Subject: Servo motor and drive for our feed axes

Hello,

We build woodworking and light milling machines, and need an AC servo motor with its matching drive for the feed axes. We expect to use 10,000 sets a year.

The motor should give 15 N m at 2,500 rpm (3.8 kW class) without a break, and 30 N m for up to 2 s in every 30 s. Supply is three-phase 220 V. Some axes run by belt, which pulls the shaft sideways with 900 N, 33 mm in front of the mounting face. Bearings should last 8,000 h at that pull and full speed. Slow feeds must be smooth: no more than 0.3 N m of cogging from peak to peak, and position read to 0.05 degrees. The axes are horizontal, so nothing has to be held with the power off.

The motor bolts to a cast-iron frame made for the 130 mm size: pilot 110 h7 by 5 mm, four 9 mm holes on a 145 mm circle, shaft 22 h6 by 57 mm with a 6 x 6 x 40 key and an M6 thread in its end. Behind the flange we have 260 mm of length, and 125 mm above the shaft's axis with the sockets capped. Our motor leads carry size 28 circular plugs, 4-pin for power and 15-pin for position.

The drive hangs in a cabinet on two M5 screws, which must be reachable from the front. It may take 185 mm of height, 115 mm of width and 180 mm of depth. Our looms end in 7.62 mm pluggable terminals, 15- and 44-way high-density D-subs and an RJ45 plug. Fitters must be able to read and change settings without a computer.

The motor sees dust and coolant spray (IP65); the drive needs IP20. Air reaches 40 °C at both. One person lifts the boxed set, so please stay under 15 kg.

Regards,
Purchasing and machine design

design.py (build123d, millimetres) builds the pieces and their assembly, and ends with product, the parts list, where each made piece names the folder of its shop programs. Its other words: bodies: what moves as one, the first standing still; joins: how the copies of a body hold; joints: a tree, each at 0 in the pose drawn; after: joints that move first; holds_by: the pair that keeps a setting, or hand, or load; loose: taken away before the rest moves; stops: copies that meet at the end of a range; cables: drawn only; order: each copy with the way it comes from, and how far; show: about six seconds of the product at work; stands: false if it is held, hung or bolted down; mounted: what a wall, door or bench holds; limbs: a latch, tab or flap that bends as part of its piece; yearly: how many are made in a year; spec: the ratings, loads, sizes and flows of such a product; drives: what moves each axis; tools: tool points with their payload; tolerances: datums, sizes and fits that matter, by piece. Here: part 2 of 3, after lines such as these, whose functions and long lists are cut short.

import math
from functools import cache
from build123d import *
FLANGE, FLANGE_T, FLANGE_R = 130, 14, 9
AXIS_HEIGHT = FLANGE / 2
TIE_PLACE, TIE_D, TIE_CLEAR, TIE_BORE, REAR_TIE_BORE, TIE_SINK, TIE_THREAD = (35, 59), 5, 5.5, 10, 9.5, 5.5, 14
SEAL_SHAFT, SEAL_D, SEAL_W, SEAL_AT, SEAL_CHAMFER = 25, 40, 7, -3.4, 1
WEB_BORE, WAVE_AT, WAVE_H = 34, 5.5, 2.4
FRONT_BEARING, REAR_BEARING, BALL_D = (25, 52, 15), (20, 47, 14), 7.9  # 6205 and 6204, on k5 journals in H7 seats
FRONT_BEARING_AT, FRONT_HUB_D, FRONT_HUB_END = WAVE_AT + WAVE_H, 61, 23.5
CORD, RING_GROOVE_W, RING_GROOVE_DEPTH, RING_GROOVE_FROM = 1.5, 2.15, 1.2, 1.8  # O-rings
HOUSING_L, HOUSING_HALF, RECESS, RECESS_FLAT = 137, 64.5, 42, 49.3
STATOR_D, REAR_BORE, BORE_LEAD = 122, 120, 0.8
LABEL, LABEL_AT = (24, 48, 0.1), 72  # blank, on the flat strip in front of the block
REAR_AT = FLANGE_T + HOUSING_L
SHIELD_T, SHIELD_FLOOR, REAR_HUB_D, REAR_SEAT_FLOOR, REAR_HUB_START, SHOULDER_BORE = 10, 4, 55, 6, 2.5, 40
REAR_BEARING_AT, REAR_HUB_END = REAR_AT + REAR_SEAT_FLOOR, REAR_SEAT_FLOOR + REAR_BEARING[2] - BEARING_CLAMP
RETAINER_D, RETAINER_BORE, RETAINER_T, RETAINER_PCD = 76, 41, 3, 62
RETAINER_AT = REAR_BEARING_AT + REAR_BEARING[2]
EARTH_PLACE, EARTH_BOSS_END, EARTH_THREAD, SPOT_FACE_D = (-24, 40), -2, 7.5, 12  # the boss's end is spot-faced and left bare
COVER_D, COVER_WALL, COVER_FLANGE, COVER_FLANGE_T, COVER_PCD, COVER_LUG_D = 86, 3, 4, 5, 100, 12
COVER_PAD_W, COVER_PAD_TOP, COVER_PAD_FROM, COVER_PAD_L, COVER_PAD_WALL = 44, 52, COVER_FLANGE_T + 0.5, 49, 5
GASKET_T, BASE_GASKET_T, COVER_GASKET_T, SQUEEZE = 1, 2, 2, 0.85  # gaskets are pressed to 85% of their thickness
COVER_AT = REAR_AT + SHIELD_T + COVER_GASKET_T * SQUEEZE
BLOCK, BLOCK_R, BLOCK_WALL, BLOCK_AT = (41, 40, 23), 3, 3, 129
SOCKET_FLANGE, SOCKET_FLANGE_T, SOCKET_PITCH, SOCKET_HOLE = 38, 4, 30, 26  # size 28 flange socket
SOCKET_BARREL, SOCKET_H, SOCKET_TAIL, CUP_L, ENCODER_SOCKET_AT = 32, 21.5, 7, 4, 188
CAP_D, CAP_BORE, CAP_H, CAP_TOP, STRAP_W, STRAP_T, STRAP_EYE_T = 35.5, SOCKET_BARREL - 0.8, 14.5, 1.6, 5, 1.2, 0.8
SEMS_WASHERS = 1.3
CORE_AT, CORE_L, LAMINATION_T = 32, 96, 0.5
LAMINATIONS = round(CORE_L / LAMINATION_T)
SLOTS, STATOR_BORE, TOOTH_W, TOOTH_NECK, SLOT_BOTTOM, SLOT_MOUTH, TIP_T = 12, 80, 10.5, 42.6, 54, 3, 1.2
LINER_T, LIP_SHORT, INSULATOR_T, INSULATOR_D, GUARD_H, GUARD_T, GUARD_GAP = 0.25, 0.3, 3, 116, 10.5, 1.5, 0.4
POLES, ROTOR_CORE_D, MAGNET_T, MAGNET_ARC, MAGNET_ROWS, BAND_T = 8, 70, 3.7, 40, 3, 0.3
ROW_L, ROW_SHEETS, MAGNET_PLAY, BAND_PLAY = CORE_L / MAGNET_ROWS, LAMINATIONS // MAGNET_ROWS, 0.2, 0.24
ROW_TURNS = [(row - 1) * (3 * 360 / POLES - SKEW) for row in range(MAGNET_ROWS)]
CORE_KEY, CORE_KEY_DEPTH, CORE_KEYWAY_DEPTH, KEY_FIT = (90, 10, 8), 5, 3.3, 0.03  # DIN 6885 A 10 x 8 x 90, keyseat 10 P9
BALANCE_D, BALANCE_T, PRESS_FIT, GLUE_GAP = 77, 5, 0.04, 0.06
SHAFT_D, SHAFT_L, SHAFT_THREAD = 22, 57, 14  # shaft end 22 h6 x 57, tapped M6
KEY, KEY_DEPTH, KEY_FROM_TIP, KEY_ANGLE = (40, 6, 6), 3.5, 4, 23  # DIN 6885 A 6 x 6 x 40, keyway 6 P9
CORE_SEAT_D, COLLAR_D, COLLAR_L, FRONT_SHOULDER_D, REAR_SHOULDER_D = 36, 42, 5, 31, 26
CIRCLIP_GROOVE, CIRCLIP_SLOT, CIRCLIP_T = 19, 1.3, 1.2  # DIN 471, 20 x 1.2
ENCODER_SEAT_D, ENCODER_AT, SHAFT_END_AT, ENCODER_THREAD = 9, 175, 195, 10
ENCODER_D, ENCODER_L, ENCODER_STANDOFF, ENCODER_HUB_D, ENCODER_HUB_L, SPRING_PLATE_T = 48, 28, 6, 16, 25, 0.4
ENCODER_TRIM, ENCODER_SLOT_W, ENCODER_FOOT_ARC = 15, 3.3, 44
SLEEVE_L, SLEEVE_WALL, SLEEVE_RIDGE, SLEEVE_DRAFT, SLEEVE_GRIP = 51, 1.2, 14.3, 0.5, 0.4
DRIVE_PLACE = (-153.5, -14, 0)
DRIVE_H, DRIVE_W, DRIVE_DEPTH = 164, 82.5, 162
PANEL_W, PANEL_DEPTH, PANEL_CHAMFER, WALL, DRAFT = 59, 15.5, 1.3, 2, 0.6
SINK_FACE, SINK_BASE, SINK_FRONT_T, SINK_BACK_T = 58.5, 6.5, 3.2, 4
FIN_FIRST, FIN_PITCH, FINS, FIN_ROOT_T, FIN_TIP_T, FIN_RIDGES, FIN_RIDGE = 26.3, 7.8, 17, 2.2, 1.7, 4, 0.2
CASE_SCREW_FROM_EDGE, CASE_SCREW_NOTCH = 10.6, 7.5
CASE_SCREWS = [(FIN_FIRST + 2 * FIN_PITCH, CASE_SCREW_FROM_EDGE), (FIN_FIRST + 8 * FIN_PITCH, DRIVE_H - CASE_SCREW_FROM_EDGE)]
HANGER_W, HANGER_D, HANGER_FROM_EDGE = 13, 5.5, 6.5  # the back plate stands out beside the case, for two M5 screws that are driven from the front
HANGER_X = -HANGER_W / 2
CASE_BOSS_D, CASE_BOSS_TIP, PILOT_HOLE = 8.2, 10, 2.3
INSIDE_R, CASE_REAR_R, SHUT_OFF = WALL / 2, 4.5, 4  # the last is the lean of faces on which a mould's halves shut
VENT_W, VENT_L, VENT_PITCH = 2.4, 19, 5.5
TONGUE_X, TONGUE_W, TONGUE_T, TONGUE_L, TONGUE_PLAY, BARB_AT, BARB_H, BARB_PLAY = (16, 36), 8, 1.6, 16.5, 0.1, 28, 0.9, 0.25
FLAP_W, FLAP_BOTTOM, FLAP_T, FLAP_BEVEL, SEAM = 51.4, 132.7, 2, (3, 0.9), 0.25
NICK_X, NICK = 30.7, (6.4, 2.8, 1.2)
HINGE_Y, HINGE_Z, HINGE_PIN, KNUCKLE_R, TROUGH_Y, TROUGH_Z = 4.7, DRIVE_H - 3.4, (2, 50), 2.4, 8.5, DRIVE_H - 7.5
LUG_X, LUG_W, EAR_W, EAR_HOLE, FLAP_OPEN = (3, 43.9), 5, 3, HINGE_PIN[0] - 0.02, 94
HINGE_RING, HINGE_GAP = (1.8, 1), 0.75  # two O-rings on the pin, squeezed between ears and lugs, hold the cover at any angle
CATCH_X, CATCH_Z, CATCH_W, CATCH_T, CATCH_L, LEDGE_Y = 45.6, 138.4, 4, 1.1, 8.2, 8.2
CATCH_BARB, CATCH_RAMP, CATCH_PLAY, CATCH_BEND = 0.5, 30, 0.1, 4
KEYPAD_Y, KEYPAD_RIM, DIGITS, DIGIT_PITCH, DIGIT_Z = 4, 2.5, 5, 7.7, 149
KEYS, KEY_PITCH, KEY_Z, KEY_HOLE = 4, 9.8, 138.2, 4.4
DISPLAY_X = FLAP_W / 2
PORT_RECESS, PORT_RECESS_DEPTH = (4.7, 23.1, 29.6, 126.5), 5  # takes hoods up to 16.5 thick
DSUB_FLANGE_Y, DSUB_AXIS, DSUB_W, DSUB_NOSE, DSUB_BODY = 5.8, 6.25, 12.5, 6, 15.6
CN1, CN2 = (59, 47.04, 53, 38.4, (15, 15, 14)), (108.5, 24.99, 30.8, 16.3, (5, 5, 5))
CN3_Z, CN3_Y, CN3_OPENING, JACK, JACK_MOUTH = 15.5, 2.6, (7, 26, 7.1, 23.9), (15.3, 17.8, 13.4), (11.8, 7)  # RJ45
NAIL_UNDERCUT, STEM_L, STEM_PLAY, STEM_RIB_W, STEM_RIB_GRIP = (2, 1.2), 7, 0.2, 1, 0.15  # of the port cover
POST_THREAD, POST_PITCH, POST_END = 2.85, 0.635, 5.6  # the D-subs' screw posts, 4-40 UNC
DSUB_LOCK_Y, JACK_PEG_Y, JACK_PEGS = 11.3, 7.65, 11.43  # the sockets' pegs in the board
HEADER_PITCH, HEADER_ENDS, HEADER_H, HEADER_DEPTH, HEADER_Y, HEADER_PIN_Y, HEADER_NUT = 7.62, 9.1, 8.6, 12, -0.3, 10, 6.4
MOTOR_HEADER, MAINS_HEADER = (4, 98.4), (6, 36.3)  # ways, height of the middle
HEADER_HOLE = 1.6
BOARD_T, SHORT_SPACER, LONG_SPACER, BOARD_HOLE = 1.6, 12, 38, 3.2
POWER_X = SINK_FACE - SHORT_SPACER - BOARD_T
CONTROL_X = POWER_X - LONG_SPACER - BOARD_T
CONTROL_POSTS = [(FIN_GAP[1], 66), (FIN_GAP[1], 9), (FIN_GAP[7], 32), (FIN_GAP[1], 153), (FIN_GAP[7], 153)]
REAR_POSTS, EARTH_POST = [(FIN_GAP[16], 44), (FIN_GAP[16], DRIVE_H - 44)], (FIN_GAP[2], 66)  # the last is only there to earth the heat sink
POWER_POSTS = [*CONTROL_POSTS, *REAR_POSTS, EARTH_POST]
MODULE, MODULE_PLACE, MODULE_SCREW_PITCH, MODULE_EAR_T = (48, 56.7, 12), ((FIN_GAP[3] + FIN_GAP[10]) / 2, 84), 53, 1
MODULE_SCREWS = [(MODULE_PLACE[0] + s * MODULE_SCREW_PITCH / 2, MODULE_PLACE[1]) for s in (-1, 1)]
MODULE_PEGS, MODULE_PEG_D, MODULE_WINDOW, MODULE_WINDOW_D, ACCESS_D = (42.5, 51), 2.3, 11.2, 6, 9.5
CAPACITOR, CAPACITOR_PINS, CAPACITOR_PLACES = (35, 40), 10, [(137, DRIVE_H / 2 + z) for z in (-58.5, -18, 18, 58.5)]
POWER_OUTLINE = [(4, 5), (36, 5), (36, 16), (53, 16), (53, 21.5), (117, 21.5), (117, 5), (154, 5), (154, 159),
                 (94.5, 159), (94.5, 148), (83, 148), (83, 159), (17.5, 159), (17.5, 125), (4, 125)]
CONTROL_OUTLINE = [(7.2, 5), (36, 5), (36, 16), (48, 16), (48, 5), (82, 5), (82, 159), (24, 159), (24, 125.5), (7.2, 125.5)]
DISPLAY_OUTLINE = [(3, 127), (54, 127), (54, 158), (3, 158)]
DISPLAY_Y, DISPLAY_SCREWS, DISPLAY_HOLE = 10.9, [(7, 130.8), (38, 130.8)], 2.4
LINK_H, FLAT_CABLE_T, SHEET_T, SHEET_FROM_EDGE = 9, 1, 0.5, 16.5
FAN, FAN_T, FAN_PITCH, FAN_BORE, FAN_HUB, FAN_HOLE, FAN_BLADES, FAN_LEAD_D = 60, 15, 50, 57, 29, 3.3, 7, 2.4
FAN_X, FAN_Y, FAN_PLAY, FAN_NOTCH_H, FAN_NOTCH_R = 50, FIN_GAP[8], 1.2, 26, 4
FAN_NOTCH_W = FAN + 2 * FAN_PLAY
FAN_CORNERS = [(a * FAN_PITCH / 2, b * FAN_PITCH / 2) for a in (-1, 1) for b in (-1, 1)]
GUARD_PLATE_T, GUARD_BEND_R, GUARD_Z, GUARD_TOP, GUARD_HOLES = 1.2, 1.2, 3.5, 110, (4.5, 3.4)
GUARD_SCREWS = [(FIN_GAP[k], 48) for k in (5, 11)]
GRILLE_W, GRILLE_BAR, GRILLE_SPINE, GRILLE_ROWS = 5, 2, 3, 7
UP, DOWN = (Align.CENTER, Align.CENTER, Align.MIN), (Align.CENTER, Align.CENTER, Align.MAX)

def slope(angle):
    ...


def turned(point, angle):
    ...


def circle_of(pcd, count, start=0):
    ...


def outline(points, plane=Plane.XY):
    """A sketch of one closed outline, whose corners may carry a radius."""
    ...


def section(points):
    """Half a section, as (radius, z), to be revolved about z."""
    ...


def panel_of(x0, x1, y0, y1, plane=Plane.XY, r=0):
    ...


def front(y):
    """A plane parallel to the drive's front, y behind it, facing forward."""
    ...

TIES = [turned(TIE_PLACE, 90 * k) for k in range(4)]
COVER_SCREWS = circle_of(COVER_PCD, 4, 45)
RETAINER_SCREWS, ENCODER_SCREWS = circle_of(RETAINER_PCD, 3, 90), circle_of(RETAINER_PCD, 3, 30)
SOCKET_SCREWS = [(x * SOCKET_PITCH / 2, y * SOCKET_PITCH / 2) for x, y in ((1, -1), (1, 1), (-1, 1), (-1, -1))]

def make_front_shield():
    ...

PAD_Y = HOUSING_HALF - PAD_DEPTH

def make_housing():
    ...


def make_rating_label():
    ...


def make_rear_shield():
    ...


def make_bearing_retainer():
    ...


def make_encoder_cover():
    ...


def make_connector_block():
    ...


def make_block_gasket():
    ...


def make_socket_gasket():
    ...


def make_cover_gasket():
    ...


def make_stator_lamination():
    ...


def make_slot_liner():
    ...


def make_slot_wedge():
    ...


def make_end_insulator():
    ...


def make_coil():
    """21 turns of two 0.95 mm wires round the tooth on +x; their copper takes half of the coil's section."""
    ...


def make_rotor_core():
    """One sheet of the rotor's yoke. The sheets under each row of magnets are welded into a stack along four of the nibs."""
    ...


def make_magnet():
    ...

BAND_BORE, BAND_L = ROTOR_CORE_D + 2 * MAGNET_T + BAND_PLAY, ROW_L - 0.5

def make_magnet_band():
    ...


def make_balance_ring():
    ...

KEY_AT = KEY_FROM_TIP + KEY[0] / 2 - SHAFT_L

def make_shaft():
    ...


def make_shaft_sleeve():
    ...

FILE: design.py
# ---------------------------------------------------------------- drive
def sink_outline(land=0):
    """The extruded section: base, serrated fins, and the back plate by which the drive hangs. land: stock on the module's seat."""
    root, back = SINK_FACE + SINK_BASE, DRIVE_DEPTH - SINK_BACK_T
    points = [(SINK_FACE, PANEL_DEPTH), (DRIVE_W, PANEL_DEPTH, 0.6), (DRIVE_W, PANEL_DEPTH + SINK_FRONT_T, 0.6), (root, PANEL_DEPTH + SINK_FRONT_T, 0.8)]
    for k in range(FINS):
        flank = [(root, FIN_ROOT_T / 2, 0.5)]
        for j in range(FIN_RIDGES):
            x = DRIVE_W - 2.2 * (FIN_RIDGES - j) - 0.4
            half = FIN_TIP_T / 2 + (FIN_ROOT_T - FIN_TIP_T) / 2 * (DRIVE_W - x) / (DRIVE_W - root)
            flank += [(x - 0.5, half), (x, half + FIN_RIDGE), (x + 0.5, half)]
        flank.append((DRIVE_W, FIN_TIP_T / 2, 0.7))
        y = FIN_FIRST + k * FIN_PITCH
        points += [(p[0], y - p[1], *p[2:]) for p in flank] + [(p[0], y + p[1], *p[2:]) for p in flank[::-1]]
    points += [(root, back, 0.8), (DRIVE_W, back, 0.6), (DRIVE_W, DRIVE_DEPTH, 0.6), (-HANGER_W, DRIVE_DEPTH, 0.6), (-HANGER_W, back, 0.6), (SINK_FACE, back)]
    if land:
        a, b = (MODULE_PLACE[0] + s * (MODULE_SCREW_PITCH / 2 + 6) for s in (1, -1))
        points += [(SINK_FACE, a + 1), (SINK_FACE - land, a), (SINK_FACE - land, b), (SINK_FACE, b - 1)]
    return points


SINK_TAPS = [(p, 3) for p in POWER_POSTS + GUARD_SCREWS] + [(p, 4) for p in MODULE_SCREWS]


def make_heat_sink():
    with BuildPart() as sink:
        extrude(outline(sink_outline()), amount=DRIVE_H)
        with BuildSketch(Plane.YZ.offset(SINK_FACE)):
            for place, thread in SINK_TAPS:
                with Locations(place):
                    Circle(thread / 2)
            with Locations(*CASE_SCREWS):
                Circle(1.7)
        extrude(amount=SINK_BASE + 1, mode=Mode.SUBTRACT)
        with BuildSketch(Plane.YZ.offset(SINK_FACE + SINK_BASE)), Locations(*CASE_SCREWS):
            Circle(CASE_SCREW_NOTCH / 2)  # one fin is cut away for each screw of the case
        extrude(amount=DRIVE_W, mode=Mode.SUBTRACT)
        with BuildSketch(Plane.YZ.offset(SINK_FACE)), Locations((FAN_Y, 0)):  # the fan lies under eight of the fins
            RectangleRounded(FAN_NOTCH_W, 2 * FAN_NOTCH_H, FAN_NOTCH_R)
        extrude(amount=DRIVE_W, mode=Mode.SUBTRACT)
        with BuildSketch(front(DRIVE_DEPTH)):
            with Locations((HANGER_X, DRIVE_H - HANGER_FROM_EDGE)):
                Circle(HANGER_D / 2)
            with Locations((HANGER_X, 0)):
                SlotCenterToCenter(2 * HANGER_FROM_EDGE, HANGER_D, rotation=90)
        extrude(amount=SINK_BACK_T, mode=Mode.SUBTRACT)
    return sink.part


def grille_slots():
    """The middles of both ends of each slot of the fan guard: rows on either side of a spine, within the fan's bore."""
    rows = [(k - (GRILLE_ROWS - 1) / 2) * (GRILLE_W + GRILLE_BAR) for k in range(GRILLE_ROWS)]
    return [((x, s * (GRILLE_SPINE + GRILLE_W) / 2), (x, s * round(math.sqrt(((FAN_BORE - GRILLE_W) / 2) ** 2 - x**2)))) for x in rows for s in (-1, 1)]


def make_fan_guard():
    """An angle: the grille that carries the fan, and a leg that lies on the fins' tips and makes ducts of them."""
    t, leg, top = GUARD_PLATE_T, DRIVE_W - FAN_X, GUARD_TOP - GUARD_Z
    with BuildPart() as guard:
        extrude(section([(-FAN / 2, 0), (leg + t, 0, GUARD_BEND_R + t), (leg + t, top), (leg, top), (leg, t, GUARD_BEND_R), (-FAN / 2, t)]), amount=FAN / 2, both=True)
        fillet(guard.edges().filter_by(Axis.Z).group_by(Axis.X)[0] + guard.edges().filter_by(Axis.X).group_by(Axis.Z)[-1], 4)
        with BuildSketch():
            for (x, a), (_, b) in grille_slots():
                with Locations((x, (a + b) / 2)):
                    SlotCenterToCenter(abs(b - a), GRILLE_W, rotation=90)
            with Locations(*FAN_CORNERS):
                Circle(GUARD_HOLES[0] / 2)
        extrude(amount=t, mode=Mode.SUBTRACT)
        with BuildSketch(Plane.YZ.offset(leg)), Locations(*[(y - FAN_Y, z - GUARD_Z) for y, z in GUARD_SCREWS]):
            Circle(GUARD_HOLES[1] / 2)
        extrude(amount=t, mode=Mode.SUBTRACT)
    return guard.part


@cache
def case_body(wall):
    """The case's outside, or with a wall the room in it."""
    half = [(PANEL_DEPTH - 5 * bool(wall), wall), (DRIVE_DEPTH - SINK_BACK_T - 0.2 - wall, wall, CASE_REAR_R - wall)]
    points = half + [(p[0], DRIVE_H - p[1], *p[2:]) for p in half[::-1]]
    with BuildPart() as body:
        extrude(outline(points, Plane.YZ.offset(SINK_FACE)), amount=wall - SINK_FACE, taper=DRAFT)
        fillet(body.faces().sort_by(Axis.X)[0].edges().sort_by(Axis.Y)[1:], INSIDE_R + WALL - wall)
    return body.part


def case_fan_notch():
    left = FAN_X - FAN / 2 - FAN_PLAY
    half = [(left, FAN_NOTCH_W / 2, 2), (SINK_FACE, FAN_NOTCH_W / 2 + (SINK_FACE - left) * slope(DRAFT))]
    with BuildPart() as notch:
        extrude(outline([(p[0], FAN_Y + s * p[1], *p[2:]) for s in (1, -1) for p in half[::s]]), amount=2 * WALL)
    return notch.part


def case_boss_cores():
    with BuildPart() as cores:
        with Locations(Plane.YZ), Locations(*CASE_SCREWS):
            Cone(CASE_BOSS_D / 2 - 1, CASE_BOSS_D / 2 - 1.5, SINK_FACE - CASE_BOSS_TIP, align=UP)
    return cores.part


def case_side_vents():
    with BuildSketch(Plane.YZ) as vents:
        with Locations((CAPACITOR_PLACES[0][0] - 3, 120)), GridLocations(VENT_PITCH, 0, 7, 1):
            SlotOverall(VENT_L, VENT_W, rotation=90)
    return vents.sketch


def case_end_openings(top):
    """The windows for the panel's barbs, and in the top the vents: most lie over the capacitors, and draw the fan's air past them."""
    with BuildSketch() as openings:
        for y, rows in ((56, 3), (CAPACITOR_PLACES[0][0] - 3, 7)) if top else ():
            with Locations((26, y)), GridLocations(VENT_L + 3, VENT_PITCH, 2, rows):
                SlotOverall(VENT_L, VENT_W)
        with Locations(*[(x, BARB_AT - BARB_PLAY) for x in TONGUE_X]):
            Rectangle(TONGUE_W + 0.6, 4.7, align=(Align.CENTER, Align.MIN))
    return Plane.XY.offset(top * (DRIVE_H - 3)) * openings.sketch


def make_case():
    with BuildPart() as case:
        add(case_body(0))
        add(case_body(WALL), mode=Mode.SUBTRACT)
        with Locations(Plane.YZ.offset(1)), Locations(*CASE_SCREWS):
            Cone(CASE_BOSS_D / 2 + 0.6, CASE_BOSS_D / 2, SINK_FACE - 1, align=UP)
        for y, z in CASE_SCREWS:  # a rib ties each boss to its wall
            low, high = sorted((z, 1.4 if z < DRIVE_H / 2 else DRIVE_H - 1.4))
            extrude(outline([(1, y - 1.1), (SINK_FACE, y - 0.55), (SINK_FACE, y + 0.55), (1, y + 1.1)], Plane.XY.offset(low)), amount=high - low)
        add(case_boss_cores(), mode=Mode.SUBTRACT)
        with Locations(Plane.YZ.offset(SINK_FACE)), Locations(*CASE_SCREWS):
            Cylinder(PILOT_HOLE / 2, CASE_BOSS_TIP - 1.8, align=DOWN, mode=Mode.SUBTRACT)
        extrude(case_side_vents(), amount=WALL, mode=Mode.SUBTRACT)
        for top in (False, True):
            extrude(case_end_openings(top), amount=3, mode=Mode.SUBTRACT)
        add(case_fan_notch(), mode=Mode.SUBTRACT)
    return case.part


def header_length(ways):
    return (ways - 1) * HEADER_PITCH + 2 * HEADER_ENDS


@cache
def panel_body(wall):
    """The front panel's outside, or with a wall the room behind it."""
    left, right, low, high = PORT_RECESS
    with BuildPart() as body:
        extrude(panel_of(wall, PANEL_W - wall, wall, DRIVE_H - wall, front(PANEL_DEPTH)), amount=PANEL_DEPTH - wall, taper=DRAFT)
        face = body.faces().sort_by(Axis.Y)[0]
        if wall:
            fillet(face.edges(), INSIDE_R)
        else:
            chamfer([face.edges().sort_by(Axis.X)[-1], face.edges().sort_by(Axis.Z)[-1]], PANEL_CHAMFER)
        wall *= 0.9
        pockets = [(left + wall / 3, right, low, high, PORT_RECESS_DEPTH),  # for the D-sub hoods; its left wall is thinner
                   (-5, FLAP_W + SEAM, FLAP_BOTTOM - SEAM, DRIVE_H + 5, FLAP_T),  # for the display cover
                   (KEYPAD_RIM, FLAP_W - KEYPAD_RIM, FLAP_BOTTOM + KEYPAD_RIM - 0.5, DRIVE_H + 5, KEYPAD_Y),  # for digits and keys
                   (-5, FLAP_W + SEAM, TROUGH_Z, DRIVE_H + 5, TROUGH_Y)]  # for the hinge
        for x0, x1, z0, z1, depth in pockets:
            extrude(panel_of(x0 - wall, x1 + wall, z0 - wall, z1 + wall, front(-1)), amount=-(depth + wall + 1), taper=1, mode=Mode.SUBTRACT)
    return body.part


def panel_windows():
    with BuildSketch(front(-1)) as windows:
        for z, _, flange, *_ in (CN1, CN2):
            with Locations((CONTROL_X + BOARD_T + DSUB_AXIS, z)):
                Rectangle(DSUB_W + 0.8, flange + 0.8)
        for ways, z in (MOTOR_HEADER, MAINS_HEADER):
            with Locations((POWER_X + BOARD_T + HEADER_H / 2, z)):
                Rectangle(HEADER_H + 0.9, header_length(ways) + 1.2)
        add(panel_of(*CN3_OPENING))
        with Locations((DISPLAY_X, DIGIT_Z)):
            Rectangle(DIGITS * DIGIT_PITCH, 10.6)
        with Locations((DISPLAY_X, KEY_Z)), GridLocations(KEY_PITCH, 0, KEYS, 1):
            Circle(KEY_HOLE / 2)
    return windows.sketch


def nick(y):
    """A spindle along x at the display cover's lower edge: the finger scoop in the panel, and the lip on the cover."""
    with BuildPart() as spindle:
        with BuildSketch(Plane(origin=(NICK_X, y, FLAP_BOTTOM))):
            Ellipse(*NICK[:2])
            split(bisect_by=Plane.XZ)
        revolve(axis=Axis((0, y, FLAP_BOTTOM), (1, 0, 0)))
    return spindle.part


def hinge_slot(x, way):
    """The lug at x holds the pin in two half bearings: one open to the front (-1), one to the rear (1). Their sides lean."""
    middle, r, reach, lean = x + LUG_W / 2, HINGE_PIN[0] / 2 + 0.1, TROUGH_Y + WALL - HINGE_Y, slope(SHUT_OFF)
    plan = [(2 * r * lean, -2 * r), (LUG_W / 2, -2 * r), (LUG_W / 2 + (reach + 2 * r) * lean, reach), (-reach * lean, reach)]
    with BuildPart() as slot:
        with Locations(Plane.YZ.offset(middle)), Locations((HINGE_Y, HINGE_Z)):
            Cylinder(r, 2 * LUG_W)
        extrude(panel_of(middle - LUG_W, middle + LUG_W, HINGE_Z - r, HINGE_Z + r, front(HINGE_Y)), amount=-way * reach, taper=-1)
        extrude(outline([(middle + way * a, HINGE_Y + way * b) for a, b in plan]), amount=DRIVE_H, mode=Mode.INTERSECT)
    return slot.part


def tongue_inset(x):
    """How far inside the drive's top or bottom the tongue at x lies: it follows the case's drafted wall."""
    return WALL + (SINK_FACE - x + TONGUE_W / 2) * slope(DRAFT) + TONGUE_PLAY


def snap_tongue(x, edge, way, root):
    outer = tongue_inset(x)
    end, inner = PANEL_DEPTH + TONGUE_L, outer + TONGUE_T
    side = [(root, 1), (PANEL_DEPTH, 1), (PANEL_DEPTH, outer), (BARB_AT, outer), (BARB_AT, outer - BARB_H), (BARB_AT + 1, outer - BARB_H),
            (end, outer + 0.3), (end, inner - 0.2), (root, inner + 0.1)]
    with BuildPart() as tongue:
        extrude(outline([(y, edge + way * z) for y, z in side], Plane.YZ.offset(x)), amount=TONGUE_W, both=True)
        extrude(panel_of(x - TONGUE_W / 2, x + TONGUE_W / 2, -5, DRIVE_H + 5, front(end + 1)), amount=end + 1, taper=-DRAFT, mode=Mode.INTERSECT)
    return tongue.part


LEDGE_X = CATCH_X + CATCH_T + CATCH_PLAY


def catch_window():
    with BuildPart() as window:
        extrude(panel_of(CATCH_X - CATCH_BARB - 0.3, LEDGE_X, CATCH_Z - CATCH_W / 2 - 1.2, CATCH_Z + CATCH_W / 2 + 0.5, front(LEDGE_Y)), amount=LEDGE_Y, taper=-DRAFT)
    return window.part


def make_front_panel():
    with BuildPart() as panel:
        add(panel_body(0))
        add(panel_body(WALL), mode=Mode.SUBTRACT)
        add(nick(NICK[2] - NICK[1]), mode=Mode.SUBTRACT)
        extrude(panel_windows(), amount=-(PORT_RECESS_DEPTH + WALL + 1), mode=Mode.SUBTRACT)
        extrude(panel_of(LEDGE_X, LEDGE_X + 1.3, CATCH_Z - CATCH_W / 2 - 1, CATCH_Z + CATCH_W / 2, front(LEDGE_Y)), amount=LEDGE_Y - KEYPAD_Y - 1, taper=-DRAFT)
        add(catch_window(), mode=Mode.SUBTRACT)
        for x in LUG_X:  # hinge lugs
            lug = extrude(panel_of(x, x + LUG_W, HINGE_Z - KNUCKLE_R - 0.07, HINGE_Z + KNUCKLE_R + 0.07, front(TROUGH_Y + 0.5)),
                          amount=TROUGH_Y + 0.5 - HINGE_Y + KNUCKLE_R, taper=DRAFT, mode=Mode.PRIVATE)
            add(lug.fillet(KNUCKLE_R - 0.1, lug.faces().sort_by(Axis.Y)[0].edges().filter_by(Axis.X)))
        add([hinge_slot(x, way) for x in LUG_X for way in (1, -1)], mode=Mode.SUBTRACT)
        add([snap_tongue(x, *side) for x in TONGUE_X for side in ((0, 1, 1), (DRIVE_H, -1, TROUGH_Y + 1))])
        x, z = DISPLAY_SCREWS[0]  # a web ties the left boss to the recess
        extrude(panel_of(x - 1.8, x + 1.8, PORT_RECESS[3] + 1, z - 1, front(PORT_RECESS_DEPTH + 0.9 * WALL)), amount=PORT_RECESS_DEPTH, taper=-DRAFT)
        with Locations(front(DISPLAY_Y)), Locations(*DISPLAY_SCREWS):  # bosses for the display board
            Cone(2.2, 2.35, DISPLAY_Y - WALL, align=UP)
            Cylinder(0.85, 6.5, align=UP, mode=Mode.SUBTRACT)
    return panel.part


EAR_X = (LUG_X[0] + LUG_W + HINGE_GAP, LUG_X[1] - HINGE_GAP - EAR_W)


def make_display_cover():
    with BuildPart() as cover:
        plate = [(0.2, 0), (FLAP_W - FLAP_BEVEL[0], 0), (FLAP_W, FLAP_BEVEL[1]), (FLAP_W, FLAP_T), (0.2, FLAP_T)]
        extrude(outline(plate, Plane.XY.offset(FLAP_BOTTOM)), amount=DRIVE_H - FLAP_BOTTOM)
        add(nick(NICK[1] - NICK[2]).intersect(Solid.make_box(FLAP_W, 3, 5, Plane((0, -2, FLAP_BOTTOM)))))
        for x in EAR_X:
            ear = [(1, HINGE_Z - KNUCKLE_R - 0.1), (HINGE_Y + KNUCKLE_R, HINGE_Z - KNUCKLE_R, KNUCKLE_R - 0.1), (HINGE_Y + KNUCKLE_R, DRIVE_H - 0.1, KNUCKLE_R - 0.1), (1, DRIVE_H - 0.02)]
            extrude(outline(ear, Plane.YZ.offset(x)), amount=EAR_W)
        with Locations(Plane.YZ), Locations((HINGE_Y, HINGE_Z)):
            Cylinder(EAR_HOLE / 2, FLAP_W, align=UP, mode=Mode.SUBTRACT)
        face, ramp, tip = CATCH_X + CATCH_T, LEDGE_Y - CATCH_PLAY / slope(CATCH_RAMP), FLAP_T + CATCH_L
        crest = ramp + CATCH_BARB / slope(CATCH_RAMP)
        finger = [(CATCH_X - 0.1, FLAP_T), (face, FLAP_T), (face, ramp), (face + CATCH_BARB, crest), (face + CATCH_BARB, crest + 0.2), (face - 0.2, tip), (CATCH_X, tip)]
        extrude(outline(finger, Plane.XY.offset(CATCH_Z)), amount=CATCH_W / 2, both=True)
        for s in (-1, 1):  # its edges are drafted
            edge = [(FLAP_T, CATCH_W / 2), (tip, CATCH_W / 2 - CATCH_L * slope(DRAFT)), (tip, CATCH_W / 2)]
            extrude(outline([(y, CATCH_Z + s * z) for y, z in edge], Plane.YZ.offset(CATCH_X)), amount=2 * CATCH_T, both=True, mode=Mode.SUBTRACT)
    return cover.part


JACK_X = CONTROL_X + BOARD_T + JACK[2] / 2 + 0.8  # middle of the jack's mouth


def make_port_cover():
    left, right, low, high = CN3_OPENING
    with BuildPart() as cover:
        extrude(panel_of(left + 0.7, right - 0.7, low + 0.7, high - 0.7, front(CN3_Y), 0.5), amount=CN3_Y - 0.2, taper=1)
        extrude(panel_of(right - 4.2, right - 3.2, low, high, front(0.7)), amount=2, mode=Mode.SUBTRACT)  # a groove sets off the pull tab
        extrude(panel_of(right - 0.7 - NAIL_UNDERCUT[0], right, low, high, front(CN3_Y)), amount=NAIL_UNDERCUT[1], mode=Mode.SUBTRACT)  # for a nail
        w, h = JACK_MOUTH[1] / 2, JACK_MOUTH[0] / 2
        for inset, mode in ((STEM_PLAY, Mode.ADD), (STEM_PLAY + 1.2, Mode.SUBTRACT)):  # hollow stem
            extrude(panel_of(JACK_X - w + inset, JACK_X + w - inset, CN3_Z - h + inset, CN3_Z + h - inset, front(CN3_Y), 0.8),
                    amount=-STEM_L, taper=1 if mode == Mode.ADD else -1, mode=mode)
        with BuildSketch(front(CN3_Y)), Locations((JACK_X, CN3_Z)):  # only these four ribs grip the jack's mouth, with some 4 N
            with GridLocations(w, 2 * (h + STEM_RIB_GRIP) - STEM_RIB_W, 2, 2):
                Circle(STEM_RIB_W / 2)
        extrude(amount=-STEM_L, taper=DRAFT)
    return cover.part


def board(points, holes, d):
    with BuildPart() as plate:
        with BuildSketch():
            add(outline([(x, y, 1) for x, y in points]))
            with Locations(*holes):
                Circle(d / 2, mode=Mode.SUBTRACT)
        extrude(amount=BOARD_T)
    return plate.part


def make_power_board():
    with BuildPart() as plate:
        add(board(POWER_OUTLINE, POWER_POSTS, BOARD_HOLE))
        with Locations(*MODULE_SCREWS):  # the module's screws go in through these
            Hole(ACCESS_D / 2)
        with Locations(MODULE_PLACE):  # the module's own hole pattern
            with GridLocations(*MODULE_PEGS, 2, 2):
                Hole(MODULE_PEG_D / 2)
            with Locations((0, MODULE_WINDOW)):
                Hole(MODULE_WINDOW_D / 2)
        with Locations(*CAPACITOR_PLACES), GridLocations(CAPACITOR_PINS, 0, 2, 1):
            Hole(1)
        with Locations(*[(HEADER_Y + HEADER_PIN_Y, z + dz) for ways, z in (MOTOR_HEADER, MAINS_HEADER) for dz in header_pins(ways)]):
            Hole(HEADER_HOLE / 2)
    return plate.part


def make_control_board():
    locks = [(DSUB_FLANGE_Y + DSUB_LOCK_Y, z + s * posts / 2) for z, posts, *_ in (CN1, CN2) for s in (-1, 1)]
    pegs = [(CN3_Y + JACK_PEG_Y, CN3_Z + s * JACK_PEGS / 2) for s in (-1, 1)]
    return board(CONTROL_OUTLINE, CONTROL_POSTS + locks + pegs, BOARD_HOLE)


def make_display_board():
    return board(DISPLAY_OUTLINE, DISPLAY_SCREWS, DISPLAY_HOLE)


def make_insulating_sheet():
    with BuildPart() as sheet:
        with BuildSketch():
            add(panel_of(PANEL_DEPTH + 3, DRIVE_DEPTH - 7.5, SHEET_FROM_EDGE, DRIVE_H - SHEET_FROM_EDGE, r=2))
            with Locations(MODULE_PLACE):
                RectangleRounded(MODULE_SCREW_PITCH + 13, MODULE[1] + 2, 2, mode=Mode.SUBTRACT)
            with Locations((FAN_Y, 0)):
                RectangleRounded(FAN_NOTCH_W, 2 * FAN_NOTCH_H, FAN_NOTCH_R, mode=Mode.SUBTRACT)
            with Locations(*[(y, z) for y, z in POWER_POSTS if SHEET_FROM_EDGE < z < DRIVE_H - SHEET_FROM_EDGE]):
                Circle(3.4, mode=Mode.SUBTRACT)
        extrude(amount=SHEET_T)
    return sheet.part


# ---------------------------------------------------------------- bought parts
def make_cap_screw(d, length):
    """ISO 4762"""
    head, key = {4: (7, 3), 5: (8.5, 4)}[d]
    with BuildPart() as screw:
        revolve(section([(0, -length), (0.38 * d, -length), (d / 2, 0.12 * d - length), (d / 2, 0), (head / 2, 0), (head / 2, 0.9 * d), (head / 2 - 0.08 * d, d), (0, d)]), Axis.Z)
        with BuildSketch(Plane.XY.offset(d)):
            RegularPolygon(key / 2, 6, major_radius=False)
        extrude(amount=-0.55 * d, mode=Mode.SUBTRACT)
    return screw.part


def make_pan_screw(d, length, washers=0, pointed=False):
    """ISO 7045; with washers, as a captive spring and plain washer; pointed, a tapping screw."""
    head, high = {2.2: (4.2, 1.8), 2.9: (5.5, 2.4), 3: (5.6, 2.4), 4: (8, 3.1), 4.2: (8, 3.5)}[d]
    tip = [(0.1 * d, -length), (d / 2, 0.8 * d - length)] if pointed else [(0.38 * d, -length), (d / 2, 0.12 * d - length)]
    under = [(head / 2 + 0.4, 0), (head / 2 + 0.4, 0.5), (head / 2 - 0.2, 0.5), (head / 2 - 0.2, washers)] if washers else []
    with BuildPart() as screw:
        revolve(section([(0, -length + washers), *[(r, z + washers) for r, z in tip], (d / 2, 0), *under, (head / 2, washers), (head / 2, washers + high, 0.55 * high), (0, washers + high)]), Axis.Z)
        with BuildSketch(Plane.XY.offset(washers + high)):
            Rectangle(0.55 * head, 0.13 * head)
            Rectangle(0.13 * head, 0.55 * head)
        extrude(amount=-0.55 * high, mode=Mode.SUBTRACT)
    return screw.part


def make_bearing_ring(size, outer):
    bore, outside, width = size
    a, b, edge = (bore / 2 + 4.4, outside / 2, 0.6) if outer else (bore / 2, bore / 2 + 4.3, 0.6)
    with BuildPart() as ring:
        if outer:  # with its row of balls and its two seals, which lie below the faces
            land = outside / 2 - 3.6
            revolve(section([(a, 0.5), (land, 0.5), (land, 0), (b - edge, 0), (b, edge), (b, width - edge), (b - edge, width), (land, width), (land, width - 0.5), (a, width - 0.5)]), Axis.Z)
        else:
            revolve(section([(a + edge, 0), (b, 0), (b, width), (a + edge, width), (a, width - edge), (a, edge)]), Axis.Z)
        with Locations((0, 0, width / 2)):
            Torus((bore + outside) / 4, BALL_D / 2 + 0.03 * (not outer), mode=Mode.ADD if outer else Mode.SUBTRACT)
    return ring.part


def make_shaft_seal():
    r, h, w = SEAL_SHAFT / 2, (SEAL_D - SEAL_SHAFT) / 2, SEAL_W
    ring = [(0.36, 0), (0.42, 0.1), (0.62, 0.1), (0.68, 0), (0.93, 0), (1, 0.1), (1, 0.9), (0.93, 1), (0.76, 1), (0.72, 0.95), (0.72, 0.3)]
    lip = [(0.3, 0.3), (0.25, 0.42), (0.3, 0.56), (0.4, 0.66), (0.3, 0.76), (0.36, 0.88), (0.23, 0.95), (0, 0.72), (0.2, 0.28), (0, 0.1), (0, 0.04), (0.22, 0)]
    with BuildPart() as seal:
        revolve(section([(r + a * h, b * w) for a, b in ring] + [(r + a * w, b * w) for a, b in lip]), Axis.Z)
    return seal.part


def make_wave_washer():
    thick = 0.6
    wave = (WAVE_H - thick) / 2
    rims = [Edge.make_spline([turned((d / 2, 0, wave + wave * math.cos(math.radians(3 * a))), a) for a in range(0, 360, 10)], periodic=True) for d in (43.5, 51.6)]
    with BuildPart() as washer:
        extrude(Face.make_surface_from_curves(*rims), amount=thick, dir=(0, 0, 1))
    return washer.part


def make_circlip():
    inner = CIRCLIP_GROOVE / 2
    with BuildPart() as ring:
        with BuildSketch():
            with Locations((0, 0.5)):
                Circle(inner + 2.1)
            with Locations((-3.8, -0.6 * inner), (3.8, -0.6 * inner)):
                Rectangle(4, inner + 4, align=(Align.CENTER, Align.MAX))
            Circle(inner + 4, mode=Mode.INTERSECT)
            Circle(inner, mode=Mode.SUBTRACT)
            Rectangle(3.6, 2 * inner, align=(Align.CENTER, Align.MAX), mode=Mode.SUBTRACT)
            with Locations((-3.8, -10.8), (3.8, -10.8)):
                Circle(1, mode=Mode.SUBTRACT)
        extrude(amount=CIRCLIP_T)
    return ring.part


def make_o_ring(bore, cord=CORD):
    with BuildPart() as ring:
        Torus((bore + cord) / 2, cord / 2)
    return ring.part


def make_key(size):
    with BuildPart() as key:
        with BuildSketch():
            SlotOverall(*size[:2])
        extrude(amount=size[2])
        chamfer(key.edges().filter_by(Plane.XY), 0.3)
    return key.part

def make_encoder_body():
    with BuildPart() as body:
        with Locations((0, 0, ENCODER_STANDOFF)):
            Cylinder(ENCODER_D / 2, ENCODER_L, align=UP)
        fillet(body.edges().group_by(Axis.Z)[-1], 2)
        Hole(ENCODER_HUB_D / 2 + 0.05)
        foot, bend, t = RETAINER_PCD / 2 + 4, ENCODER_D / 2 + 2.5, SPRING_PLATE_T
        leg = [(foot, 0), (foot, t), (bend + t, t), (bend + t, ENCODER_STANDOFF + t), (ENCODER_D / 2 - 4, ENCODER_STANDOFF + t), (ENCODER_D / 2 - 4, ENCODER_STANDOFF), (bend, ENCODER_STANDOFF), (bend, 0)]
        for x, y in ENCODER_SCREWS:  # three legs of the spring plate, each with a slot
            angle = math.degrees(math.atan2(y, x))
            revolve(section(leg).rotate(Axis.Z, angle - ENCODER_FOOT_ARC / 2), Axis.Z, ENCODER_FOOT_ARC)
            with BuildSketch():
                SlotArc(Edge.make_circle(RETAINER_PCD / 2, start_angle=angle - ENCODER_TRIM, end_angle=angle + ENCODER_TRIM), ENCODER_SLOT_W)
            extrude(amount=t, mode=Mode.SUBTRACT)
    return body.part


def make_encoder_hub():
    seat = SHAFT_END_AT - ENCODER_AT + 0.5
    with BuildPart() as hub:
        revolve(section([(ENCODER_SEAT_D / 2 + 0.6, 0), (ENCODER_HUB_D / 2, 0), (ENCODER_HUB_D / 2, ENCODER_HUB_L), (2.15, ENCODER_HUB_L), (2.15, seat),
                         (ENCODER_SEAT_D / 2, seat), (ENCODER_SEAT_D / 2, 0.6)]), Axis.Z)
    return hub.part


POWER_CONTACTS = circle_of(13, 4, 45)
SIGNAL_CONTACTS = circle_of(17, 10) + circle_of(8, 5)


def make_socket(contacts, pin):
    with BuildPart() as socket:
        with BuildSketch():
            RectangleRounded(SOCKET_FLANGE, SOCKET_FLANGE, 2.5)
            with Locations(*SOCKET_SCREWS):
                Circle(1.65, mode=Mode.SUBTRACT)
        extrude(amount=SOCKET_FLANGE_T)
        bore, r, tail = SOCKET_BARREL / 2 - 2.3, SOCKET_BARREL / 2, SOCKET_HOLE / 2 - 1
        revolve(section([(0, -SOCKET_TAIL), (tail, -SOCKET_TAIL), (tail, 1), (r, 1), (r, SOCKET_H - 0.6), (r - 0.6, SOCKET_H), (bore, SOCKET_H), (bore, 9), (0, 9)]), Axis.Z)
        with Locations((0, bore, 9)):
            Box(2.5, 3, SOCKET_H - 11, align=UP)  # the key that clocks the plug
        with Locations(*[(x, y, -SOCKET_TAIL - CUP_L) for x, y in contacts]):
            Cylinder(pin / 2, SOCKET_TAIL + CUP_L + SOCKET_H - 4, align=UP)
    return socket.part


def make_dust_cap():
    top, (eye_x, eye_y) = SOCKET_H + CAP_TOP, SOCKET_SCREWS[0]
    run = [(CAP_D / 2 - 1, 0, top - 0.8), (22.5, -0.5, top - 1.8), (26.8, -2, top - 6), (28.4, -4.5, 12), (27.7, -8, 6.2), (25.4, -11, 2), (22.4, -13.2, 2.2), (20.4, -14.4, 4.2), (eye_x + 3.6, eye_y, 4.9)]
    with BuildPart() as cap:
        revolve(section([(0, top), (CAP_D / 2 + 1, top, 0.6), (CAP_D / 2 + 1, SOCKET_H, 0.4), (CAP_D / 2, SOCKET_H), (CAP_D / 2 - 0.3, top - CAP_H), (CAP_BORE / 2, top - CAP_H),
                         (CAP_BORE / 2, SOCKET_H), (0, SOCKET_H)]), Axis.Z)
        with BuildSketch(Plane.XY.offset(SOCKET_H + 0.1)), Locations((-CAP_D / 2 - 1.5, 0)):
            SlotOverall(14, 9)  # pull tab
        extrude(amount=CAP_TOP - 0.2)
        path = Edge.make_spline(run)
        for k in range(17):
            way = path % (k / 16)
            with BuildSketch(Plane(origin=path @ (k / 16), x_dir=(0, 1, 0), z_dir=(way.X, 0, way.Z))):
                Rectangle(STRAP_W, STRAP_T)
        loft()
        with BuildSketch(Plane.XY.offset(SOCKET_FLANGE_T)), Locations((eye_x, eye_y)):
            Circle(4.2)
            Circle(1.6, mode=Mode.SUBTRACT)
        extrude(amount=STRAP_EYE_T)
    return cap.part


def make_ring_terminal():
    with BuildPart() as terminal:
        with BuildSketch():
            Circle(4.25)
            with Locations((4, 0)):
                Rectangle(8, 3.4)
            Circle(2.15, mode=Mode.SUBTRACT)
        extrude(amount=0.8)
        with BuildSketch(Plane.YZ.offset(7)), Locations((0, 2)):
            Circle(2)
            Circle(1.2, mode=Mode.SUBTRACT)
        extrude(amount=5)
    return terminal.part


def make_spacer(length):
    with BuildPart() as spacer:
        with BuildSketch():
            RegularPolygon(2.75, 6, major_radius=False, rotation=30)
        extrude(amount=length)
        with Locations((0, 0, length)):
            Cylinder(1.5, 7, align=DOWN, mode=Mode.SUBTRACT)
        Cylinder(1.5, 6, align=DOWN)
    return spacer.part


def make_hinge_pin():
    with BuildPart() as pin:
        Cylinder(HINGE_PIN[0] / 2, HINGE_PIN[1], align=UP)
        chamfer(pin.edges().filter_by(GeomType.CIRCLE), 0.2)
    return pin.part


def make_power_module():
    """Easy 2B case; its base lies on z = 0."""
    with BuildPart() as module:
        with BuildSketch():
            RectangleRounded(*MODULE[:2], 2)
        extrude(amount=MODULE[2])
        with BuildSketch():
            RectangleRounded(MODULE_SCREW_PITCH + 9.8, 16.4, 3)
        extrude(amount=MODULE_EAR_T)
        with Locations((0, 0, MODULE_EAR_T)), GridLocations(MODULE_SCREW_PITCH, 0, 2, 1):
            Cylinder(4.6, MODULE[2], align=UP, mode=Mode.SUBTRACT)
            Cylinder(2.25, 2 * MODULE[2], mode=Mode.SUBTRACT)
    return module.part


def make_fan():
    """It blows toward -z."""
    with BuildPart() as fan:
        with BuildSketch():
            RectangleRounded(FAN, FAN, 4)
            Circle(FAN_BORE / 2, mode=Mode.SUBTRACT)
            with Locations(*FAN_CORNERS):
                Circle(FAN_HOLE / 2, mode=Mode.SUBTRACT)
        extrude(amount=FAN_T)
        Cylinder(FAN_HUB / 2, FAN_T - 1, align=UP)
        for angle in (-45, 45):  # struts
            Box(FAN_BORE + 2, 3, 1.5, rotation=(0, 0, angle), align=UP)
        with Locations((0, 0, FAN_T / 2 + 0.4)), PolarLocations((FAN_BORE + FAN_HUB) / 4 - 1.6, FAN_BLADES):
            Box((FAN_BORE - FAN_HUB) / 2 + 1, 13, 0.8, rotation=(40, 0, 0))
    return fan.part


def make_bus_capacitor():
    r, h = CAPACITOR[0] / 2, CAPACITOR[1]
    with BuildPart() as can:
        revolve(section([(0, 0), (r, 0, 1), (r, 3), (r - 0.8, 4), (r, 5), (r, h, 1.2), (r - 3, h), (r - 3, h - 0.4), (0, h - 0.4)]), Axis.Z)
    return can.part


# Sockets on the boards: the board's top is z = 0, the mouth (on the D-subs, the flange) is at x = 0 and faces -x.
def header_pins(ways):
    return [(k - (ways - 1) / 2) * HEADER_PITCH for k in range(ways)]


def header_nuts(ways):
    return [s * (header_pins(ways)[-1] + HEADER_NUT) for s in (-1, 1)]


def make_header(ways):
    pins, axis = header_pins(ways), 3.9
    with BuildPart() as header:
        Box(HEADER_DEPTH, header_length(ways), HEADER_H, align=(Align.MIN, Align.CENTER, Align.MIN))
        with BuildSketch(Plane.YZ):
            add(panel_of(pins[0] - 3.1, pins[-1] + 3.1, 2.2, 7.2))
            with Locations(*[(y, 3.4) for y in pins]):
                Circle(2.6)  # scallops that key the plug
            with Locations(*[(y, 7.3) for y in pins]):
                Rectangle(1.8, 1.4)  # grooves for coding pegs
            with Locations(*[(y, axis) for y in pins]):
                Rectangle(1, 1, mode=Mode.SUBTRACT)
        extrude(amount=8.5, mode=Mode.SUBTRACT)
        with Locations(Plane.YZ):
            with Locations(*[(y, axis) for y in pins]):
                Box(1.2, 1.2, 1.6, mode=Mode.SUBTRACT)
            with Locations(*[(y, HEADER_H / 2) for y in header_nuts(ways)]):
                Cylinder(2, 5, align=UP, mode=Mode.SUBTRACT)
    return header.part


def make_header_nut():
    with BuildPart() as nut:
        revolve(section([(1.6, 0.1), (2.02, 0.1), (2.02, 5), (1.25, 5), (1.25, 0.5)]), Axis.Z)
    return nut.part


def dsub_nose(length, inset, x):
    a, b, h = length / 2 - inset, length / 2 - 1.4 - inset, 3.95 - inset
    return outline([(-b, DSUB_AXIS - h, 2.4 - inset), (b, DSUB_AXIS - h, 2.4 - inset), (a + 0.4, DSUB_AXIS + h, 2.4 - inset), (-a - 0.4, DSUB_AXIS + h, 2.4 - inset)], Plane.YZ.offset(x))


def make_dsub_shell(socket):
    _, posts, flange, nose, _ = socket
    with BuildPart() as shell:
        extrude(panel_of(-flange / 2, flange / 2, 0, DSUB_W, Plane.YZ, 1), amount=0.8)
        extrude(dsub_nose(nose, 0, 0), amount=-DSUB_NOSE)
        extrude(dsub_nose(nose, 0.6, 1), amount=-DSUB_NOSE - 1, mode=Mode.SUBTRACT)
        with BuildSketch(Plane.YZ), Locations((-posts / 2, DSUB_AXIS), (posts / 2, DSUB_AXIS)):
            RegularPolygon(2.4, 6, major_radius=False)  # screw posts
            Circle(POST_THREAD / 2, mode=Mode.SUBTRACT)
        extrude(amount=0.4 - DSUB_NOSE)
        with BuildSketch(Plane.YZ), Locations((-posts / 2, DSUB_AXIS), (posts / 2, DSUB_AXIS)):
            Circle(POST_THREAD / 2)  # their shanks hold the shell on the insert
        extrude(amount=POST_END)
    return shell.part


def make_dsub_insert(socket):
    _, posts, flange, nose, rows = socket
    with BuildPart() as insert:
        extrude(panel_of(-flange / 2, flange / 2, 0, DSUB_W - 0.5, Plane.YZ.offset(0.8)), amount=DSUB_BODY - 0.8)
        extrude(dsub_nose(nose, 0.6, 1), amount=-DSUB_NOSE - 1)
        with BuildSketch(Plane.YZ.offset(-DSUB_NOSE)):
            for row, count in enumerate(rows):
                shift = (0.57 if row != 1 else -0.57) - 1.145 * (rows[0] - count)
                with Locations((shift, DSUB_AXIS + (1 - row) * 1.98)), GridLocations(2.29, 0, count, 1):
                    Circle(0.6)
        extrude(amount=4, mode=Mode.SUBTRACT)
        with BuildSketch(Plane.YZ), Locations((-posts / 2, DSUB_AXIS), (posts / 2, DSUB_AXIS)):
            Circle(POST_THREAD / 2)
        extrude(amount=POST_END + 1.5, mode=Mode.SUBTRACT)
    return insert.part


def make_serial_jack():
    middle = JACK_X - CONTROL_X - BOARD_T
    with BuildPart() as jack:
        Box(JACK[1], JACK[0], JACK[2], align=(Align.MIN, Align.CENTER, Align.MIN))
        with BuildSketch(Plane.YZ), Locations((0, middle)):
            Rectangle(*JACK_MOUTH)
            with Locations((0, -JACK_MOUTH[1] / 2)):
                Rectangle(6.2, 3.4)  # room for the plug's latch
                Rectangle(4, 6)
        extrude(amount=13, mode=Mode.SUBTRACT)
    return jack.part


# ---------------------------------------------------------------- places
MOTOR = Plane(origin=(0, 0, AXIS_HEIGHT), x_dir=(-1, 0, 0), z_dir=(0, 1, 0)).location
ROTOR = MOTOR * Rot(0, 0, 180 - KEY_ANGLE)
ROWS = [ROTOR * Pos(0, 0, CORE_AT + row * ROW_L) * Rot(0, 0, angle) for row, angle in enumerate(ROW_TURNS)]
FLIP = Rot(0, 180, 0)
BLOCK_Z = AXIS_HEIGHT + PAD_Y + BASE_GASKET_T * SQUEEZE
POWER_SOCKET = Pos(0, BLOCK_AT, BLOCK_Z + BLOCK[2] + GASKET_T * SQUEEZE)
ENCODER_SOCKET = Pos(0, ENCODER_SOCKET_AT, AXIS_HEIGHT + COVER_PAD_TOP + GASKET_T * SQUEEZE)
SOCKET_SCREW_SEATS = [Pos(x, y, SOCKET_FLANGE_T + (k == 0) * STRAP_EYE_T * SQUEEZE) for k, (x, y) in enumerate(SOCKET_SCREWS)]
RING_MIDDLE = RING_GROOVE_FROM + RING_GROOVE_W / 2
EARTH = MOTOR * Pos(*EARTH_PLACE, REAR_AT + EARTH_BOSS_END) * FLIP * Rot(0, 0, 180)
DRIVE = Pos(*DRIVE_PLACE)
SINK = DRIVE * Plane.YZ.offset(SINK_FACE).location
FAN_GUARD = DRIVE * Pos(FAN_X, FAN_Y, GUARD_Z)
POWER = DRIVE * Plane.YZ.offset(POWER_X).location
CONTROL = DRIVE * Plane.YZ.offset(CONTROL_X).location
DISPLAY = DRIVE * front(DISPLAY_Y + BOARD_T).location

if __name__ == "__main__":
    stator_lamination, rotor_core, slot_liner, end_insulator, coil = make_stator_lamination(), make_rotor_core(), make_slot_liner(), make_end_insulator(), make_coil()
    magnet, magnet_band, balance_ring, socket_gasket, dust_cap = make_magnet(), make_magnet_band(), make_balance_ring(), make_socket_gasket(), make_dust_cap()
    tie_screw, rear_screw, cover_screw, retainer_screw = make_cap_screw(5, 20), make_cap_screw(5, 16), make_cap_screw(4, 14), make_cap_screw(4, 10)
    block_screw, socket_screw = make_pan_screw(3, 35, SEMS_WASHERS), make_pan_screw(3, 12, SEMS_WASHERS)
    m3_screw, encoder_screw, guard_screw, m4_sems_screw = make_pan_screw(3, 6), make_pan_screw(3, 4), make_pan_screw(3, 25, SEMS_WASHERS), make_pan_screw(4, 8, SEMS_WASHERS)
    slot_wedge, hinge_ring = make_slot_wedge(), make_o_ring(*HINGE_RING)
    case_screw, display_screw, fan_screw = (make_pan_screw(d, length, pointed=True) for d, length in ((2.9, 13), (2.2, 6.5), (4.2, 9.5)))
    short_spacer, long_spacer, bus_capacitor, header_nut = make_spacer(SHORT_SPACER), make_spacer(LONG_SPACER), make_bus_capacitor(), make_header_nut()
    assembly = Compound(children=[
        MOTOR * Pos(0, 0, FLANGE_T) * make_housing(),  # Housing-1
        Pos(0, LABEL_AT, AXIS_HEIGHT + HOUSING_HALF) * make_rating_label(),  # Rating label-1
        MOTOR * make_front_shield(),  # Front shield-1
        MOTOR * Pos(0, 0, REAR_AT) * make_rear_shield(),  # Rear shield-1
        *[MOTOR * Pos(x, y, TIE_SINK) * FLIP * tie_screw for x, y in TIES],  # Front screw
        *[MOTOR * Pos(x, y, REAR_AT + SHIELD_T - TIE_SINK) * rear_screw for x, y in TIES],  # Rear screw
        MOTOR * Pos(0, 0, FLANGE_T + RING_MIDDLE) * make_o_ring(STATOR_D - 2 * CORD),  # Front O-ring-1
        MOTOR * Pos(0, 0, REAR_AT - RING_MIDDLE) * make_o_ring(REAR_BORE - 2 * CORD),  # Rear O-ring-1
        *[MOTOR * Pos(0, 0, CORE_AT + k * LAMINATION_T) * stator_lamination for k in range(LAMINATIONS)],  # Stator lamination
        *[MOTOR * Pos(0, 0, CORE_AT - INSULATOR_T) * Rot(0, 0, (k + 0.5) * 360 / SLOTS) * slot_liner for k in range(SLOTS)],  # Slot liner
        MOTOR * Pos(0, 0, CORE_AT) * FLIP * end_insulator,  # End insulator-1
        MOTOR * Pos(0, 0, CORE_AT + CORE_L) * end_insulator,  # End insulator-2
        *[MOTOR * Pos(0, 0, CORE_AT + CORE_L / 2) * Rot(0, 0, k * 360 / SLOTS) * coil for k in range(SLOTS)],  # Coil
        *[MOTOR * Pos(0, 0, CORE_AT - INSULATOR_T) * Rot(0, 0, (k + 0.5) * 360 / SLOTS) * slot_wedge for k in range(SLOTS)],  # Slot wedge
        EARTH * make_ring_terminal(),  # Earth terminal-1
        EARTH * Pos(0, 0, 0.8) * m4_sems_screw,  # Earth screw-1
        ROTOR * make_shaft(),  # Shaft-1
        ROTOR * Pos(CORE_SEAT_D / 2 - CORE_KEY_DEPTH, 0, CORE_AT + CORE_L / 2) * Rot(0, 90, 0) * make_key(CORE_KEY),  # Core key-1
        *[row * Pos(0, 0, k * LAMINATION_T) * rotor_core for row in ROWS for k in range(ROW_SHEETS)],  # Rotor core
        *[row * Rot(0, 0, k * 360 / POLES - MAGNET_ARC / 2) * magnet for row in ROWS for k in range(POLES)],  # Magnet
        *[row * Pos(0, 0, (ROW_L - BAND_L) / 2) * magnet_band for row in ROWS],  # Magnet band
        ROTOR * Pos(0, 0, CORE_AT + CORE_L) * balance_ring,  # Balance ring-1
        ROTOR * Pos(0, 0, CORE_AT - BALANCE_T) * balance_ring,  # Balance ring-2
        ROTOR * Pos(SHAFT_D / 2 - KEY_DEPTH, 0, KEY_AT) * Rot(0, 90, 0) * make_key(KEY),  # Key-1
        ROTOR * Pos(0, 0, SLEEVE_L - SHAFT_L) * Rot(180, 0, 0) * make_shaft_sleeve(),  # Shaft sleeve-1
        MOTOR * Pos(0, 0, SEAL_AT) * make_shaft_seal(),  # Shaft seal-1
        MOTOR * Pos(0, 0, WAVE_AT) * make_wave_washer(),  # Wave washer-1
        ROTOR * Pos(0, 0, FRONT_BEARING_AT) * make_bearing_ring(FRONT_BEARING, False),  # Front bearing inner-1
        MOTOR * Pos(0, 0, FRONT_BEARING_AT) * make_bearing_ring(FRONT_BEARING, True),  # Front bearing outer-1
        ROTOR * Pos(0, 0, REAR_BEARING_AT) * make_bearing_ring(REAR_BEARING, False),  # Rear bearing inner-1
        MOTOR * Pos(0, 0, REAR_BEARING_AT) * make_bearing_ring(REAR_BEARING, True),  # Rear bearing outer-1
        ROTOR * Pos(0, 0, RETAINER_AT) * make_circlip(),  # Circlip-1
        MOTOR * Pos(0, 0, RETAINER_AT) * make_bearing_retainer(),  # Bearing retainer-1
        *[MOTOR * Pos(x, y, RETAINER_AT + RETAINER_T) * retainer_screw for x, y in RETAINER_SCREWS],  # Retainer screw
        MOTOR * Pos(0, 0, RETAINER_AT + RETAINER_T) * make_encoder_body(),  # Encoder body-1
        ROTOR * Pos(0, 0, ENCODER_AT) * make_encoder_hub(),  # Encoder hub-1
        ROTOR * Pos(0, 0, ENCODER_AT + ENCODER_HUB_L) * make_cap_screw(4, 12),  # Hub screw-1
        *[MOTOR * Pos(x, y, RETAINER_AT + RETAINER_T + SPRING_PLATE_T) * encoder_screw for x, y in ENCODER_SCREWS],  # Encoder screw
        MOTOR * Pos(0, 0, REAR_AT + SHIELD_T) * make_cover_gasket(),  # Cover gasket-1
        MOTOR * Pos(0, 0, COVER_AT) * make_encoder_cover(),  # Encoder cover-1
        *[MOTOR * Pos(x, y, COVER_AT + COVER_FLANGE_T) * cover_screw for x, y in COVER_SCREWS],  # Cover screw
        Pos(0, BLOCK_AT, AXIS_HEIGHT + PAD_Y - BASE_GASKET_T * (1 - SQUEEZE) / 2) * make_block_gasket(),  # Block gasket-1
        Pos(0, BLOCK_AT, BLOCK_Z) * make_connector_block(),  # Connector block-1
        *[place * Pos(0, 0, -GASKET_T * SQUEEZE) * socket_gasket for place in (POWER_SOCKET, ENCODER_SOCKET)],  # Socket gasket
        POWER_SOCKET * make_socket(POWER_CONTACTS, 3),  # Power socket-1
        ENCODER_SOCKET * make_socket(SIGNAL_CONTACTS, 1.5),  # Encoder socket-1
        *[place * dust_cap for place in (POWER_SOCKET, ENCODER_SOCKET)],  # Dust cap
        *[POWER_SOCKET * seat * block_screw for seat in SOCKET_SCREW_SEATS],  # Block screw
        *[ENCODER_SOCKET * seat * socket_screw for seat in SOCKET_SCREW_SEATS],  # Socket screw
        DRIVE * make_heat_sink(),  # Heat sink-1
        SINK * Pos(0, 0, -SHEET_T) * make_insulating_sheet(),  # Insulating sheet-1
        SINK * Pos(*MODULE_PLACE) * FLIP * make_power_module(),  # Power module-1
        *[SINK * Pos(y, z, -MODULE_EAR_T) * FLIP * m4_sems_screw for y, z in MODULE_SCREWS],  # Module screw
        *[SINK * Pos(y, z) * FLIP * short_spacer for y, z in POWER_POSTS],  # Short spacer
        POWER * make_power_board(),  # Power board-1
        POWER * Pos(*EARTH_POST) * FLIP * make_pan_screw(3, 8, SEMS_WASHERS),  # Board earth screw-1
        FAN_GUARD * Pos(0, 0, GUARD_PLATE_T + FAN_T) * FLIP * make_fan(),  # Fan-1
        FAN_GUARD * make_fan_guard(),  # Fan guard-1
        *[FAN_GUARD * Pos(x, y) * FLIP * fan_screw for x, y in FAN_CORNERS],  # Fan screw
        *[SINK * Pos(y, z, DRIVE_W - SINK_FACE + GUARD_PLATE_T) * guard_screw for y, z in GUARD_SCREWS],  # Guard screw
        *[POWER * Pos(y, z) * FLIP * bus_capacitor for y, z in CAPACITOR_PLACES],  # Bus capacitor
        POWER * Pos(HEADER_Y, MOTOR_HEADER[1], BOARD_T) * make_header(MOTOR_HEADER[0]),  # Motor header-1
        POWER * Pos(HEADER_Y, MAINS_HEADER[1], BOARD_T) * make_header(MAINS_HEADER[0]),  # Mains header-1
        *[POWER * Pos(HEADER_Y, z + dz, BOARD_T + HEADER_H / 2) * Rot(0, 90, 0) * header_nut for ways, z in (MOTOR_HEADER, MAINS_HEADER) for dz in header_nuts(ways)],  # Header nut
        *[POWER * Pos(y, z) * FLIP * long_spacer for y, z in CONTROL_POSTS],  # Long spacer
        CONTROL * make_control_board(),  # Control board-1
        *[place * Pos(y, z) * FLIP * m3_screw for place, posts in ((POWER, REAR_POSTS), (CONTROL, CONTROL_POSTS)) for y, z in posts],  # Board screw
        CONTROL * Pos(DSUB_FLANGE_Y, CN1[0], BOARD_T) * make_dsub_shell(CN1),  # Control port shell-1
        CONTROL * Pos(DSUB_FLANGE_Y, CN1[0], BOARD_T) * make_dsub_insert(CN1),  # Control port insert-1
        CONTROL * Pos(DSUB_FLANGE_Y, CN2[0], BOARD_T) * make_dsub_shell(CN2),  # Encoder port shell-1
        CONTROL * Pos(DSUB_FLANGE_Y, CN2[0], BOARD_T) * make_dsub_insert(CN2),  # Encoder port insert-1
        CONTROL * Pos(CN3_Y, CN3_Z, BOARD_T) * make_serial_jack(),  # Serial jack-1
        DRIVE * make_case(),  # Case-1
        *[SINK * Pos(y, z, SINK_BASE) * case_screw for y, z in CASE_SCREWS],  # Case screw
        DRIVE * make_front_panel(),  # Front panel-1
        DISPLAY * make_display_board(),  # Display board-1
        *[DISPLAY * Pos(x, z) * FLIP * display_screw for x, z in DISPLAY_SCREWS],  # Display screw
        DRIVE * make_display_cover(),  # Display cover-1
